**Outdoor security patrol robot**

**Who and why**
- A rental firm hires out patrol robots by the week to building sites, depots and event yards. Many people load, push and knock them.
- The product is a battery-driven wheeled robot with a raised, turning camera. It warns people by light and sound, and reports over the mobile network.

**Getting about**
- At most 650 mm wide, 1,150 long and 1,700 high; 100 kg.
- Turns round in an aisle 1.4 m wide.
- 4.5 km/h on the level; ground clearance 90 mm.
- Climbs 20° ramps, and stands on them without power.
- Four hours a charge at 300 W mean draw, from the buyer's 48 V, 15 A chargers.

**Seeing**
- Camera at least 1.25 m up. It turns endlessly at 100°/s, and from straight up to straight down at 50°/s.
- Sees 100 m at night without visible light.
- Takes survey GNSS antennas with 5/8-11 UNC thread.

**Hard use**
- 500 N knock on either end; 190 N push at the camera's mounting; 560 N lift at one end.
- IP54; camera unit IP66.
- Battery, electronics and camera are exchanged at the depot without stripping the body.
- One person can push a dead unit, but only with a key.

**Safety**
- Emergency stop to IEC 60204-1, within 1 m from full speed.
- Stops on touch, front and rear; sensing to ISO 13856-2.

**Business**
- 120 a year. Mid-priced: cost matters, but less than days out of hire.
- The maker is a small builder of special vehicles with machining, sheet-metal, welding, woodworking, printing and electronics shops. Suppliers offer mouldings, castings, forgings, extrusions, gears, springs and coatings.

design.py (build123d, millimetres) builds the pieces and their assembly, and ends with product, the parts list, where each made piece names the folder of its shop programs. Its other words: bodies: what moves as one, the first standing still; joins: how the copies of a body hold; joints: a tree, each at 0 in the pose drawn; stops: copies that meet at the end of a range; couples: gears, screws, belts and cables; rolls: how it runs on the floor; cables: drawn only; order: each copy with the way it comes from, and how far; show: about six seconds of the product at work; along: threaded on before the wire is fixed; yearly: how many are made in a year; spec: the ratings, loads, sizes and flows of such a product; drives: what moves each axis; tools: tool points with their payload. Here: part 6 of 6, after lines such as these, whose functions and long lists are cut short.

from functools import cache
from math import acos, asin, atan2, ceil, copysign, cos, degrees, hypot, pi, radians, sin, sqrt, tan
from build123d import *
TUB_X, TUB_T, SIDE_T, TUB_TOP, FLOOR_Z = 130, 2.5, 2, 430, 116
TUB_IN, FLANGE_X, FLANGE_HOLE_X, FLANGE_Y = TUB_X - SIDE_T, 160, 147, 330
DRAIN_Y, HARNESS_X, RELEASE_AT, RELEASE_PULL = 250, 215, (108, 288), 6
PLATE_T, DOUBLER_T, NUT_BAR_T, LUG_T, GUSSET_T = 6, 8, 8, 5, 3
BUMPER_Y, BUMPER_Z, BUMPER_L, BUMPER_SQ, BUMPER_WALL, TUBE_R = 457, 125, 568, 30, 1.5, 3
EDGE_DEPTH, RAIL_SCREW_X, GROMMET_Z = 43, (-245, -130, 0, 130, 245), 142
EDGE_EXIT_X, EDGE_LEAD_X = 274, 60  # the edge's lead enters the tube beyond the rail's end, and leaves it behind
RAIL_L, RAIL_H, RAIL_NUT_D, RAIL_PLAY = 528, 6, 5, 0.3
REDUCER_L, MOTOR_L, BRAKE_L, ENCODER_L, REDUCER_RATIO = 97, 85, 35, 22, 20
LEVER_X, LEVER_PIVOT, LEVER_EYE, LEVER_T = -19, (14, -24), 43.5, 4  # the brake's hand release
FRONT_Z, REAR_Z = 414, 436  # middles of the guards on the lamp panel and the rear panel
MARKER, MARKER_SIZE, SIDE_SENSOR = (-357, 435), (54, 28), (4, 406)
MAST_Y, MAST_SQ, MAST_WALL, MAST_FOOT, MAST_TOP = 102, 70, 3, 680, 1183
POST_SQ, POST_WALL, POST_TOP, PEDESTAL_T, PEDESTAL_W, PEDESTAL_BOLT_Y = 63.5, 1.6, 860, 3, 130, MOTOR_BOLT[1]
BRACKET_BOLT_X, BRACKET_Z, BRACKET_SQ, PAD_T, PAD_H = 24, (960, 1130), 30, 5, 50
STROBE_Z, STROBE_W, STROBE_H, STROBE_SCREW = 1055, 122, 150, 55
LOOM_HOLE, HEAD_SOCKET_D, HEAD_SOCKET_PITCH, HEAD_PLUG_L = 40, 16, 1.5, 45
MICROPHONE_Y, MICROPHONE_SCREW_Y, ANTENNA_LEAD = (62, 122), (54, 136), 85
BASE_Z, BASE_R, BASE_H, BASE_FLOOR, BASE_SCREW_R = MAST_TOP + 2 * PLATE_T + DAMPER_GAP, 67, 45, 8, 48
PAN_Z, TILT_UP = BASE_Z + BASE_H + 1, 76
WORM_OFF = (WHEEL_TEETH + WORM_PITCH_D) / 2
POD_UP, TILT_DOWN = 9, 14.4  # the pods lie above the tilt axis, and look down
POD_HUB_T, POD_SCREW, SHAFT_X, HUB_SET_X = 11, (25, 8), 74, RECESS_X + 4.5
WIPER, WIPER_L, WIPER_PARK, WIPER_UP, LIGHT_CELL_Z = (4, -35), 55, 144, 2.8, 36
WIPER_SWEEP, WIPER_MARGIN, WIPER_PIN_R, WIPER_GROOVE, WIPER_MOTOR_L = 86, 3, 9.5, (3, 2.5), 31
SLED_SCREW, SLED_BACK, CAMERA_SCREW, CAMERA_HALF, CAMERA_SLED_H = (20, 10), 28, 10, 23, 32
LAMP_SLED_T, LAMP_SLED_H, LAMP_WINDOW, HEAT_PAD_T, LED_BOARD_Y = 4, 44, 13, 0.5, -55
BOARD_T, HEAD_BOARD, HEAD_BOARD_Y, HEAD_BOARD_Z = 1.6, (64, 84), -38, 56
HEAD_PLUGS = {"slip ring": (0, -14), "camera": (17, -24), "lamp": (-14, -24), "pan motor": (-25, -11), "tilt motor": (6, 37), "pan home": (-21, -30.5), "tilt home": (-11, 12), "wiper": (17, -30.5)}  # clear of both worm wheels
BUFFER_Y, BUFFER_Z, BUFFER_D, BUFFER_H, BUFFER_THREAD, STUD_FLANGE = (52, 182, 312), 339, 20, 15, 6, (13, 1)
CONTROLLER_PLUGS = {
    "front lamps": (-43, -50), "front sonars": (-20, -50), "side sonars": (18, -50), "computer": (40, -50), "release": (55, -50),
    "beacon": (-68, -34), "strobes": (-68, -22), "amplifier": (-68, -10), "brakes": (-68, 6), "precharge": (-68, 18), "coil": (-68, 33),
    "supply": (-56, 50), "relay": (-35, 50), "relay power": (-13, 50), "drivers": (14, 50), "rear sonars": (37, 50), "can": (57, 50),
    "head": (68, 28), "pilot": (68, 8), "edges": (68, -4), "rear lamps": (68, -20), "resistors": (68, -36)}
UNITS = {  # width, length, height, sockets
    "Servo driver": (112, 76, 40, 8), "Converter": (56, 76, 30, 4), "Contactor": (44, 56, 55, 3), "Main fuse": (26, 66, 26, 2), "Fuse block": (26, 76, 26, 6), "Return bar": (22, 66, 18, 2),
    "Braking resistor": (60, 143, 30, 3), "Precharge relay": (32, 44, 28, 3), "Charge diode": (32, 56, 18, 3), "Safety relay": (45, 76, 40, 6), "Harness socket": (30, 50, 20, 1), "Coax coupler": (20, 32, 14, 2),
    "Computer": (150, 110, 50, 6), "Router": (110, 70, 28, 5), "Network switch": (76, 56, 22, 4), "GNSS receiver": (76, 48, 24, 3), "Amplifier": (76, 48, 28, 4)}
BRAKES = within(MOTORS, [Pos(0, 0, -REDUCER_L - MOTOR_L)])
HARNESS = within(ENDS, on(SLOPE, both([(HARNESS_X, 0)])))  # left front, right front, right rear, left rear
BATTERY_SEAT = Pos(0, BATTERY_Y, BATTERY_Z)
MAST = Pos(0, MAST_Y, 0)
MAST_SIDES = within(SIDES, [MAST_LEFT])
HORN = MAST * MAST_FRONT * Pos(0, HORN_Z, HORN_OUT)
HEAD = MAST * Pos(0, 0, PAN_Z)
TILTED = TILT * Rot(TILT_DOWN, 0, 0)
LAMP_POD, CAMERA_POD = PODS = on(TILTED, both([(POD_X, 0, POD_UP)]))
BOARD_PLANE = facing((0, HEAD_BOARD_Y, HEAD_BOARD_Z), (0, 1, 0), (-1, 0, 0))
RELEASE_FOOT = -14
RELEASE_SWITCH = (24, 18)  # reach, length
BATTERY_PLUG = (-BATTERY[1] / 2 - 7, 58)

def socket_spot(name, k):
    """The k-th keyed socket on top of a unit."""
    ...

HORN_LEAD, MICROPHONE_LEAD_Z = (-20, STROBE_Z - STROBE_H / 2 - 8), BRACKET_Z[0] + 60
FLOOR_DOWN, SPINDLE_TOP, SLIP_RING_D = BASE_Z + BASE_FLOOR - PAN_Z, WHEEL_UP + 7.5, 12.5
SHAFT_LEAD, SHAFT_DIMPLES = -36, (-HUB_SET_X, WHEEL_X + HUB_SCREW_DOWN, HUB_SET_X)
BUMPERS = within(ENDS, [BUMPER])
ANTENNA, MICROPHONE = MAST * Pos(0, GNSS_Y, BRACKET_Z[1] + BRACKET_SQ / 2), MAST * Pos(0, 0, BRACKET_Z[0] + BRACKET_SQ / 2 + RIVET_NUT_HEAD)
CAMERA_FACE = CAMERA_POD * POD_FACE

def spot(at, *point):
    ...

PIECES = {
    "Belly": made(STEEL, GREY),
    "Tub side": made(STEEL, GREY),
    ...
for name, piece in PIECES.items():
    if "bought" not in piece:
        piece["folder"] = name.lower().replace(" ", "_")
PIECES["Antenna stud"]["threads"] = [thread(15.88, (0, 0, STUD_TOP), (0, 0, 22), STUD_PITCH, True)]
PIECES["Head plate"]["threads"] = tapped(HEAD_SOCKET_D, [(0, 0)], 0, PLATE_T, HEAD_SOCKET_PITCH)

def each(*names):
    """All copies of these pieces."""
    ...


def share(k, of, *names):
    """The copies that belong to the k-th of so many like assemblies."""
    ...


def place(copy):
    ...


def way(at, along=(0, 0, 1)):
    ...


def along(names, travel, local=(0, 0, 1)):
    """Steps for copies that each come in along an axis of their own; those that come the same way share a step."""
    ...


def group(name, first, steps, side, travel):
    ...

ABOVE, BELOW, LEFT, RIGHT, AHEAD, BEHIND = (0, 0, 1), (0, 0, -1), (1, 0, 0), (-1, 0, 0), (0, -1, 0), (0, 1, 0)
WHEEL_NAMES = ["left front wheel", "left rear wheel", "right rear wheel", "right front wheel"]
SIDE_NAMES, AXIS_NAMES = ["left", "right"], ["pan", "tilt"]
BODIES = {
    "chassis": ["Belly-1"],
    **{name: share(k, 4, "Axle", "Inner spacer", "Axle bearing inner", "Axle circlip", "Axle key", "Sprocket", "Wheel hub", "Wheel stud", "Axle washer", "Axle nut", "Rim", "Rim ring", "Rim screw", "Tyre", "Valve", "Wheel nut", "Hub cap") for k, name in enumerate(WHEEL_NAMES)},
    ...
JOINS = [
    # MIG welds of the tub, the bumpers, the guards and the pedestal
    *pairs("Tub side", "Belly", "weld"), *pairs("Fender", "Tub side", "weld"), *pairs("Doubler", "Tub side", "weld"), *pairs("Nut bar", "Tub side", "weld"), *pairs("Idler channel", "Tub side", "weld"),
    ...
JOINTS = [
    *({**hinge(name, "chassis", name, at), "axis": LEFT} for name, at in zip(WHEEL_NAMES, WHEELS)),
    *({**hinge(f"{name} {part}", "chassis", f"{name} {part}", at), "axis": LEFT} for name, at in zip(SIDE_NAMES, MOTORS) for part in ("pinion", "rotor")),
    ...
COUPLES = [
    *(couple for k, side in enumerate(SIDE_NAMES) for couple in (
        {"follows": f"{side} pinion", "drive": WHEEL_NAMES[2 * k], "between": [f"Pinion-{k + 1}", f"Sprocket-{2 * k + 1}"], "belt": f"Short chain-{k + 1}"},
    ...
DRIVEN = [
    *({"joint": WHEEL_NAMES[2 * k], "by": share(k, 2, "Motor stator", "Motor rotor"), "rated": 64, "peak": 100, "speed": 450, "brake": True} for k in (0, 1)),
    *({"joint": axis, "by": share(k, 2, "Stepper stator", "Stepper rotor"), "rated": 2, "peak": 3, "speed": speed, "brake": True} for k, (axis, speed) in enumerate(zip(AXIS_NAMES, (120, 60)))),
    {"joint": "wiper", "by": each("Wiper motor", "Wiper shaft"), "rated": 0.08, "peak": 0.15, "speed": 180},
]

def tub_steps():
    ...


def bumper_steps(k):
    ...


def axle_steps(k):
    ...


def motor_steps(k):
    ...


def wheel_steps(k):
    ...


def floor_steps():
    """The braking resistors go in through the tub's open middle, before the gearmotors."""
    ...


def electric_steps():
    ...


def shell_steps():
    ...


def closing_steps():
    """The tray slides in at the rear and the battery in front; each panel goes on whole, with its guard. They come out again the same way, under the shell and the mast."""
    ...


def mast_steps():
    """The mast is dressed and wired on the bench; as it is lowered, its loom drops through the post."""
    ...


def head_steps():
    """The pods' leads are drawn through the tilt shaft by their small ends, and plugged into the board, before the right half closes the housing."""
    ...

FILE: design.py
ORDER = [
    *tub_steps(), *bumper_steps(0), *bumper_steps(1), *floor_steps(), *(step for k in range(4) for step in axle_steps(k)), *motor_steps(0), *motor_steps(1), *electric_steps(), *(step for k in range(4) for step in wheel_steps(k)),
    *shell_steps(), *mast_steps(), *group("head", "Turntable-1", head_steps(), ABOVE, HEAD_PLUG_L + 25),
    *({"put": [bolt], "path": [[0, 0, 52], [0, 60 if k > 1 else -60, 0]]} for k, bolt in enumerate(each("Head bolt"))), *along("Head nut", 20), *closing_steps(),
]


def cable(d, colour, *corners, body="chassis", then=(), bend=3.4):
    """A run through these corners, each rounded to so many diameters; "then" lists the corners from which it lies on another body."""
    spots = [Vector(*p) for p in corners]
    ways = [(b - a).normalized() for a, b in zip(spots, spots[1:])]
    marks = [(0, spots[0], ways[0])]
    for k, (p, u, v) in enumerate(zip(spots[1:], ways, ways[1:]), 1):
        leg = bend * d * tan(radians(u.get_angle(v)) / 2)
        marks += [(k, p - u * leg, u), (k, p + v * leg, v)]
    marks.append((len(ways), spots[-1], ways[-1]))
    return {"d": d, "finish": f"{colour} rubber", "through": [[[body, *(name for first, name in then if k >= first)][-1], [round(v, 2) for v in p], [round(v, 3) for v in u]] for k, p, u in marks]}


def socket(name, k, copy=1):
    return spot(place(f"{name}-{copy}"), *socket_spot(name, k))


def plug(name):
    return spot(place("Controller board-1"), *CONTROLLER_PLUGS[name], BOARD_T + 7)


def rise(start, z):
    return [start, (*start[:2], z)]


def arch(start, z, end, *via):
    """Up from one socket, across at the height z, and down into another."""
    return [*rise(start, z), *((x, y, z) for x, y in via), *rise(end, z)[::-1]]


GAP_X, ANCHOR_Y, LOOP_Y, LOOP_Z, OVER_TRAY = TUB_IN - BUFFER_H / 2, 362, 200, 452, 411  # the gap between rail and wall; where the tray's leads are tied, and where they turn


def to_tray(side, end):
    """Forward along one side and back in to a socket: this loop unrolls as the tray is drawn out."""
    level = max(OVER_TRAY, end[2] + 18)
    return [(side * GAP_X, LOOP_Y, LOOP_Z), *([(end[0], LOOP_Y - 15, level)] if end[1] < LOOP_Y - 45 else []), *rise(end, level)[::-1]]


def riser(start, z, side, end, *via):
    """From under the tray, up through the gap beside its rail."""
    return [*rise(start, z), *((x, y, z) for x, y in via), *rise((side * GAP_X, ANCHOR_Y, z), LOOP_Z), *to_tray(side, end)]


def from_behind(copy, depth, out):
    """Straight back from the tail of a fitting."""
    return [spot(place(copy), 0, 0, -depth), spot(place(copy), 0, 0, -depth - out)]


PANEL_LEADS, SHELL_LEADS, MAST_LEADS, REAR_LEADS = HARNESS


def into(harness):
    """A lead's end in the plug of a harness socket."""
    return [spot(harness * Pos(*socket_spot("Harness socket", 0)), 0, 0, out) for out in (17, 0)]


def out_of(harness):
    """From the back of a harness socket, up the fender's slope."""
    return [spot(harness, 0, UNITS["Harness socket"][1] / 2 + up, 13) for up in (0, 70)]


def harness_to_tray(harness, end):
    """From a harness socket; those in front run back outside the tub's flange."""
    start = out_of(harness)
    side, beside = copysign(1, start[0][0]), FLANGE_X + 22
    back = [(side * beside, 20 - FLANGE_Y / 2, LOOP_Z), (side * beside, ANCHOR_Y - 15, LOOP_Z)] if start[0][1] < 0 else []
    return [*start, *back, (side * GAP_X, ANCHOR_Y - 15, LOOP_Z), *to_tray(side, end)]


UNDER_BATTERY = 298


def climb(start, z):
    """Up to the height z; from under the battery, by way of the room behind it."""
    return rise(start, z) if start[1] > 0 else [*rise(start, UNDER_BATTERY), (start[0], 20, UNDER_BATTERY), (start[0], 70, z)]


def power_cables():
    battery = lambda x: spot(BATTERY_SEAT, x, *BATTERY_PLUG)
    fuse, live, switched, bar = socket("Main fuse", 1), socket("Contactor", 2), socket("Contactor", 0), socket("Return bar", 1)
    block, diode, precharge = (lambda k, name=name: socket(name, k) for name in ("Fuse block", "Charge diode", "Precharge relay"))
    down_gap = lambda side, y, end: [(side * GAP_X, y, REAR_Z), (side * GAP_X, y, 324), *rise(end, 324)[::-1]]
    stud = lambda x, out: [spot(place("Isolator-1"), x, 0, -48 - z) for z in (0, out)]
    release = lambda out: spot(place("Release switch-1"), RELEASE_SWITCH[0] + out, 0, -RELEASE_SWITCH[1] / 2)
    runs = [cable(6, colour, *arch(battery(x), UNDER_BATTERY, end)) for colour, x, end in (("red", -10, socket("Main fuse", 0)), ("black", 10, socket("Return bar", 0)))]
    runs += [cable(6, "red", *stud(12, 50), *down_gap(-1, 338, live)), cable(6, "red", *stud(-12, 26), *down_gap(-1, 350, fuse)),
             cable(6, "red", *arch(fuse, 310, block(0))), cable(6, "red", *arch(live, 330, block(1))),
             cable(6, "orange", *from_behind("Charge socket-1", 30, 60), *down_gap(1, 345, diode(0))), cable(3, "red", *arch(diode(2), 292, block(5))), cable(3, "black", *arch(diode(1), 286, bar)),
             cable(2, "red", *arch(block(4), 288, precharge(0))), cable(2, "red", *arch(precharge(2), 318, switched))]
    for k, side in ((1, -1), (2, 1)):
        driver, resistor = lambda n: socket("Servo driver", (n, 7 - n)[k - 1], k), lambda n: socket("Braking resistor", n, k)
        behind_motors = lambda n: (side * (26 + 4 * n), 100, 172)
        runs += [cable(5, "red", *arch(switched, 329, driver(4))), cable(5, "black", *arch(bar, 336, driver(3))),
                 cable(3, "red", *arch(block(k + 1), 322, socket("Converter", 0, k))), cable(3, "black", *arch(bar, 315, socket("Converter", 1, k))),
                 cable(8, "orange", *climb(spot(BRAKES[k - 1], 4, 42, -16), 320), *rise(driver(1), 320)[::-1]),
                 cable(5, "green", *climb(spot(BRAKES[k - 1], 0, 38, -BRAKE_L - 11), 312), *rise(driver(0), 312)[::-1]),
                 *(cable(3, "white", *rise(resistor(n), 172), *arch(behind_motors(n), 304, driver(2))) for n in (0, 1)),
                 cable(3, "yellow", *rise(resistor(2), 172), *riser(behind_motors(2), 308, 1, plug("resistors"), (90, 200))),
                 cable(3, "grey", *riser(spot(BRAKES[k - 1], -7, 42, -16), UNDER_BATTERY, -1, plug("brakes"), (-GAP_X, 110))),
                 cable(4, "yellow", *riser(driver(5), 316, side, plug("drivers")))]
    return runs + [
        cable(4, "violet", *riser(socket("Servo driver", 6, 1), 312, 1, plug("can"))), cable(4, "violet", *arch(socket("Servo driver", 7, 1), 306, socket("Servo driver", 1, 2))),
        cable(4, "violet", *arch(socket("Servo driver", 0, 2), 303, battery(22))),
        cable(3, "grey", *riser(socket("Contactor", 1), 316, -1, plug("coil"))), cable(3, "grey", *riser(precharge(1), 310, -1, plug("precharge"))),
        cable(5, "red", *riser(socket("Converter", 2, 1), 305, -1, plug("supply"))),
        cable(5, "red", *riser(socket("Converter", 2, 2), 320, 1, socket("Computer", 5))), cable(4, "red", *riser(socket("Converter", 3, 2), 314, 1, socket("GNSS receiver", 2))),
        cable(3, "yellow", release(0), *riser(release(25), 318, 1, plug("release")))]


def release_cables():
    runs = []
    for k, side in enumerate(SIDE_NAMES):
        start, eye = [spot(place("Release knob-1"), 2.2 * (2 * k - 1), 0, RELEASE_FOOT - out) for out in (0, 45)], lambda z: spot(BRAKES[k], LEVER_X, LEVER_EYE, z)
        x, z = start[1][0], start[1][2]
        runs.append(cable(4, "black", *start, (x, 215, z), (eye(50)[0], 125, z), eye(50), eye(LEVER_PIVOT[1] + 4), body="brake release", then=[(1, "chassis"), (5, f"{side} brake lever")], bend=8))
    return runs


def tray_cables():
    computer, switch, router, gnss, amplifier, relay = (lambda k, name=name: socket(name, k) for name in ("Computer", "Network switch", "Router", "GNSS receiver", "Amplifier", "Safety relay"))
    low, high, behind_pedestal = OVER_TRAY - 5, OVER_TRAY + 13, MAST_Y + PEDESTAL_W / 2 + 20
    forward = lambda start, end: [*rise(start, high), (end[0], behind_pedestal, low), *rise(end, low)[::-1]]
    return [cable(4, "red", *arch(gnss(2), low, router(4))), cable(4, "red", *arch(router(4), low - 5, switch(3))), cable(4, "red", *arch(plug("amplifier"), low, amplifier(0), (-60, 208), (50, 208))),
            cable(4, "blue", *forward(computer(0), switch(2))), cable(4, "blue", *forward(computer(3), router(2))), cable(4, "grey", *arch(computer(4), high, gnss(1))),
            cable(4, "grey", *forward(computer(1), plug("computer"))), cable(3, "grey", *arch(computer(2), high, amplifier(3))),
            *(cable(d, "yellow", *arch(relay(k), OVER_TRAY, plug(name))) for d, k, name in ((3, 0, "relay power"), (4, 1, "relay"), (3, 5, "edges")))]


def shell_cables():
    """Each lead of the shell ends at a harness socket or a coax coupler just inside a window, and is plugged in before the panels go on."""
    x, marker_y, sonar_y = HARNESS_X, MARKER[0], SIDE_SENSOR[0]
    home = lambda z: [(-x, -375, z), *into(SHELL_LEADS)]
    stop = from_behind("Stop contacts-1", 44, 18)
    return [cable(4, "yellow", *stop, *home(stop[1][2])), cable(4, "black", *from_behind("Beacon base-1", 0, 24), (15 - x, -200, 490), *home(490)),
            cable(3, "black", *from_behind("Side marker-1", 14, 45), (x - 14, marker_y, 500), (30 - x, marker_y, 500), *home(470)), cable(3, "black", *from_behind("Side marker-2", 14, 30), *into(SHELL_LEADS)),
            cable(3, "grey", *from_behind("Side sonar-1", 26, 35), (x - 15, sonar_y, 504), (x - 15, -345, 504), (30 - x, -345, 504), *home(474)),
            cable(3, "grey", *from_behind("Side sonar-2", 26, 35), (15 - x, sonar_y, 484), *home(484)),
            cable(5, "black", *from_behind("Whip base-1", 16, 40), *rise(socket("Coax coupler", 1, 2), 487)[::-1])]


def panel_cables():
    """A panel's leads gather behind it, and share one plug."""
    def gathered(copy, depth, out, harness, level=None):
        tail, (x, y, z) = from_behind(copy, depth, out)
        return [tail, (x, y, z), *([(x, y, level)] if level else []), *([(170, y, level or z)] if x < 100 else []), *into(harness)]

    rear = [("Tail lamp-1", 14, 26, 372), ("Tail lamp-2", 14, 30, None), ("Fan-1", 32, 16, 372), ("Fan-2", 32, 16, 372)]
    return [cable(4, "blue", *gathered("Front camera-1", 28, 22, PANEL_LEADS)), *(cable(4, "black", *gathered(lamp, 36, 18, PANEL_LEADS)) for lamp in each("Headlamp")),
            *(cable(3, "grey", *gathered(sonar, 18, 12, harness, 372)) for k, harness in enumerate((PANEL_LEADS, REAR_LEADS)) for sonar in share(k, 2, "Sonar")),
            *(cable(3, "black", *gathered(copy, depth, out, REAR_LEADS, level)) for copy, depth, out, level in rear), cable(3, "yellow", *gathered("Charge socket-1", 30, 16, REAR_LEADS))]


def chassis_cables():
    """From the safety edges, the harness sockets and the coax couplers to the tray; they are laid before the shell goes on."""
    runs = []
    for k, (end, harness) in enumerate((("front", PANEL_LEADS), ("rear", REAR_LEADS))):
        grommet, bumper, relay = place(f"Grommet-{k + 1}"), lambda *point: spot(BUMPERS[k], *point), socket("Safety relay", 3 + k)
        inside, drop = spot(grommet, 0, 0, -45), (GROMMET_Z - BUMPER_Z) / -way(grommet)[2]
        start = [bumper(EDGE_EXIT_X, 0, RAIL_H), bumper(EDGE_EXIT_X, 0, -BUMPER_SQ / 2), bumper(EDGE_LEAD_X, 0, -BUMPER_SQ / 2), spot(grommet, 0, 0, drop), inside]
        onward = riser((inside[0], 383, 232), 314, -1, relay) if k else [(24, -290, 230), *riser((24, -120, 230), 292, 1, relay, (24, 100), (GAP_X, 200))]
        runs += [cable(4, "yellow", *start, *onward), *(cable(4, colour, *harness_to_tray(harness, plug(f"{end} {what}"))) for colour, what in (("grey", "sonars"), ("black", "lamps")))]
    return runs + [
        cable(4, "blue", *harness_to_tray(PANEL_LEADS, socket("Network switch", 1))), cable(3, "yellow", *harness_to_tray(REAR_LEADS, plug("pilot"))), cable(4, "yellow", *harness_to_tray(SHELL_LEADS, socket("Safety relay", 2))),
        *(cable(3, colour, *harness_to_tray(SHELL_LEADS, plug(name))) for colour, name in (("black", "beacon"), ("black", "front lamps"), ("grey", "side sonars"))),
        *(cable(4, "black", *rise(socket("Coax coupler", 0, k), LOOP_Z + 16), *to_tray(side, end)) for k, side, end in ((1, 1, socket("GNSS receiver", 0)), (2, -1, socket("Router", 1))))]


def mast_cables():
    """One loom comes down the middle of mast and post, and runs back under the pedestal: the antenna's coax to its own coupler, the rest to their harness socket."""
    low, high = TUB_TOP - 8, LOOP_Z + 14
    bundle = lambda x, y, top: [(x, MAST_Y + y, top), *((x / 2, MAST_Y + y / 2, z) for z in (POST_TOP + 40, low)), (x / 2, LOOP_Y - 10, low), (x / 2, LOOP_Y + 60, high)]
    down_mast = lambda x, y, top: [*bundle(x, y, top), (15 - HARNESS_X, 385, high), *into(MAST_LEADS)]
    at_socket = lambda x, *heights: [(x, MAST_Y, z) for z in heights]
    lead = spot(MAST * MAST_SIDES[1], *HORN_LEAD, 0)
    antenna, hole = spot(place("GNSS antenna-1"), 0, -45, 17), spot(ANTENNA, 0, -ANTENNA_LEAD, 0)
    box = (0, MAST_Y + MICROPHONE_Y[0], MICROPHONE_LEAD_Z)
    head = [(4, "blue", 2.5, socket("Network switch", 0)), (4, "red", -2.5, plug("head"))]
    onward = [*((d, colour, end) for d, colour, _, end in head), (3, "black", plug("strobes")), (4, "black", socket("Amplifier", 1)), (3, "black", socket("Amplifier", 2))]
    return [*(cable(d, colour, *at_socket(x, PAN_Z + SPINDLE_TOP - 32, BASE_Z)) for d, colour, x, _ in head),
            *(cable(d, colour, *at_socket(x, BASE_Z - PLATE_T - HEAD_PLUG_L, BRACKET_Z[1] + 15), *down_mast(4 * x, -12, BRACKET_Z[1] - 40)) for d, colour, x, _ in head),
            *(cable(3, "black", (s * MAST_SQ / 2, MAST_Y, STROBE_Z), (s * 16, MAST_Y, STROBE_Z), (s * 16, MAST_Y, STROBE_Z - 40), *down_mast(s * 16, 4, STROBE_Z - 90)) for s in (1, -1)),
            cable(4, "black", spot(HORN, -28, 25, -20), (-54, lead[1] - 48, lead[2]), (-54, lead[1], lead[2]), (-16, lead[1], lead[2]), *down_mast(-16, lead[1] - MAST_Y, lead[2] - 40)),
            cable(4, "black", antenna, (0, hole[1], antenna[2]), (0, hole[1], BRACKET_Z[1]), (0, MAST_Y + 16, BRACKET_Z[1]), (0, MAST_Y + 16, BRACKET_Z[1] - 40), *bundle(10, 16, BRACKET_Z[1] - 90), *rise(socket("Coax coupler", 1, 1), high + 6)[::-1]),
            cable(3, "black", box, (0, MAST_Y + 18, box[2]), (0, MAST_Y + 18, box[2] - 30), *down_mast(-6, 18, box[2] - 70)),
            *(cable(d, colour, *harness_to_tray(MAST_LEADS, end)) for d, colour, end in onward)]


def head_cables():
    at = lambda *point: spot(HEAD, *point)
    lead = lambda name, out: [spot(HEAD * BOARD_PLANE, *HEAD_PLUGS[name], BOARD_T + z) for z in (6, 6 + out)]
    shaft = lambda x, down=0, y=0: spot(TILTED, x, y, -down)
    camera, lamp = (lambda *point, pod=pod: spot(pod, *point) for pod in (CAMERA_POD, LAMP_POD))
    loop = lambda x, z: [at(x, -14, z), at(x, 12, z), at(x, 12, z + 20)]  # hangs under the shaft, with slack for the whole tilt
    on_pods = lambda corner: dict(body="head", then=[(corner, "pods")])
    runs = [cable(3, "blue", *lead("slip ring", 30.4), at(0, 0, SPINDLE_TOP + 5), body="head"),
            cable(2, "black", *lead("pan motor", 11), at(15, -4, 45), at(15, WORM_OFF - 21, 45), body="head"),
            cable(2, "black", *lead("tilt motor", 10.4)[:1], at(-6, -20, 93), body="head"),
            cable(1.5, "grey", *lead("pan home", 6), at(36, -20, 18), at(34, -3.5, 1.5), body="head"),
            cable(1.5, "grey", *lead("tilt home", 8), at(11, -22, 38), at(44.5, -30, 38), at(44.5, -30, 72.5), body="head")]
    return runs + [
        cable(2.5, "blue", *lead("camera", 8), *loop(SHAFT_LEAD - 3, 22), shaft(SHAFT_LEAD + 1.5, 22), shaft(SHAFT_LEAD + 1.5), shaft(-SHAFT_X), camera(CAMERA_HALF, 0, -POD_UP), **on_pods(5)),
        cable(2, "red", *lead("lamp", 8), at(-10, -20, 36), *loop(SHAFT_LEAD, 26), shaft(SHAFT_LEAD - 0.5, 22, 2.2), shaft(SHAFT_LEAD - 0.5, 0, 2.2), lamp(-10, 2.2, -POD_UP), lamp(0, -25, 0), lamp(0, LED_BOARD_Y + 6, 0), **on_pods(6)),
        cable(2, "grey", *lead("wiper", 7), *loop(SHAFT_LEAD - 6, 19), shaft(SHAFT_LEAD, 22, -2.5), shaft(SHAFT_LEAD, 0, -2.5), camera(29, -2.5, -POD_UP), camera(29, -37, -POD_UP), camera(16, -37, WIPER[1]), camera(WIPER[0] + 6, -37, WIPER[1]), **on_pods(5)),
        cable(1.5, "grey", spot(place("Light cell-1"), 0, 0, -8), camera(0, -15, LIGHT_CELL_Z), camera(0, -15, CAMERA_HALF), body="pods")]


# Rails
# 48 V, 50 A, 6 mm2: battery, main fuse, isolator, and through the contactor both servo drivers; the return goes by the bus bar. Every thinner lead starts at the fuse block: 7.5 A to each converter and 3 A to the
#   precharge relay, behind the isolator; 20 A from the charge diode, ahead of it, with leads of 2.5 mm2 in thin ETFE from the charge socket on. The diode keeps the charge socket's pins dead. The relay fills the drivers through 22 ohm before the contactor closes.
#   Each driver feeds its motor by the orange cable (20 A, 45 A peak), reads its encoder by the green one, and has a braking resistor of its own on its chopper (white).
#   CAN (violet) runs from the controller board through both drivers to the battery, and is terminated at both ends. The BMS reports charge, current and temperature, and whether it takes charge:
#   at 20 % the robot goes home, and while the pack refuses charge it keeps to 0.5 m/s.
# 12 V, 15 A, converter 1: controller board, and through its fuses and plugs the brakes, safety relay, headlamps, markers, tail lamps, fans (one draws in, one blows out), beacon, strobes, amplifier (horn, microphone), head,
#   and eight sonars, which it triggers in turn.
# Stop circuit (yellow), IEC 60204-1 category 1: both contacts of the button and both safety edges go to the safety relay. At once it takes the head's motor supply away and inhibits both directions, so that the drivers
#   brake at 1.5 m/s2; 1.2 s later it switches their torque off, closes the brakes and opens the contactor. It resets only through the contactor's mirror contact, so a welded one is found.
#   It watches each edge's 8k2 end resistor (ISO 13856-2): a short or a break in the lead stops the robot as a touch does. Reset with an edge still pressed, it frees the other direction only, to back away.
#   The charge socket's pilot, the brake release's contact and the resistors' thermal contacts lie in one chain, and each inhibits both directions: the robot doesn't drive with its brakes pulled off.
#   While the controller's processor is in reset, its outputs are off: the brakes close and the contactor opens.
# 12 V, 15 A, converter 2: computer (RS-232 to the controller board; the front camera by the switch), GNSS receiver, router and network switch.
# Antennas: the GNSS antenna's coax and the whip's each have a 50 ohm coupler of their own, on opposite flanges of the tub, and share no plug with any other lead.
# Mast loom: it ends in a plug at the head's socket, in in-line plugs at strobes, horn and microphone, and below in its harness plug and its coax plug, which both pass the post.
# Slip ring, 2 A a way: one way carries 12 V, 0.8 A for the head board's logic, the zoom camera and the illuminator; two carry 12 V, 2 A for both steppers and the wiper; three the return, two RS-485 and four Ethernet (blue).
#   The leads through the tilt shaft end in plugs of 7 x 3.2 at most, which pass its bush. The daylight cell goes to the camera.
#   The wiper's bridge limits it to 85 mA, its rated 0.08 N m. It creeps home once at the start; then, counted by its encoder, it turns back 3 degrees short of each end of its groove.
# Leads are tied down every 150; ties, plugs, and the slack that lets a panel or the tray be laid aside and the head be lifted aren't drawn
CABLES = [*power_cables(), *release_cables(), *tray_cables(), *shell_cables(), *panel_cables(), *chassis_cables(), *mast_cables(), *head_cables()]

product = {
    "name": "Outdoor security patrol robot",
    "yearly": 120,
    "pieces": PIECES,
    "bodies": BODIES,
    "joins": JOINS,
    "joints": JOINTS,
    "couples": COUPLES,
    "drives": DRIVEN,
    "stops": [{"joint": "stop button", "at": at, "between": ["Stop mushroom-1", "Stop switch-1"]} for at in (0, 4)]
             + [{"joint": "brake release", "at": at, "between": ["Release knob-1", "Release body-1"]} for at in (0, RELEASE_PULL)]
             + [{"joint": "wiper", "at": at, "between": ["Wiper pin-1", "Camera front-1"]} for at in (-WIPER_SWEEP, 0)],
    "rolls": {"along": AHEAD, "wheels": [[name, f"Tyre-{k + 1}"] for k, name in enumerate(WHEEL_NAMES)]},  # it also steers, by driving its two sides at different speeds
    "tools": [{"on": "Zoom camera-1", "at": spot(CAMERA_FACE, 0, 0, 0), "payload_kg": 0}],
    "cables": CABLES,
    "order": ORDER,
    "show": [
        {"move": {"roll": 700, "tilt": -TILT_DOWN}, "seconds": 1.8},
        {"move": {"pan": 100, "tilt": -60}, "seconds": 1},
        {"move": {"pan": -60, "tilt": 35, "wiper": WIPER_MARGIN - WIPER_SWEEP}, "seconds": 1.6},
        {"move": {"pan": 0, "tilt": 0, "wiper": 0}, "seconds": 0.7},
        {"move": {"roll": 0}, "seconds": 1.8},
    ],
    # 300 W is the mean on patrol. The loads: a knock on the bumper, the push on the mast (226 N m, where 259 would tip the robot), and half its weight on a handle
    "spec": {"grams": 100000, "size": [580, 1030, 1420], "volts": 48, "watts": 300, "run_hours": 4, "ip": 54,
             "loads": [{"on": "Bumper tube-1", "newtons": 500, "way": BEHIND}, {"on": "Mast plate-1", "newtons": 190, "way": AHEAD}, {"on": "Handle-1", "newtons": 560, "way": ABOVE}]},
}
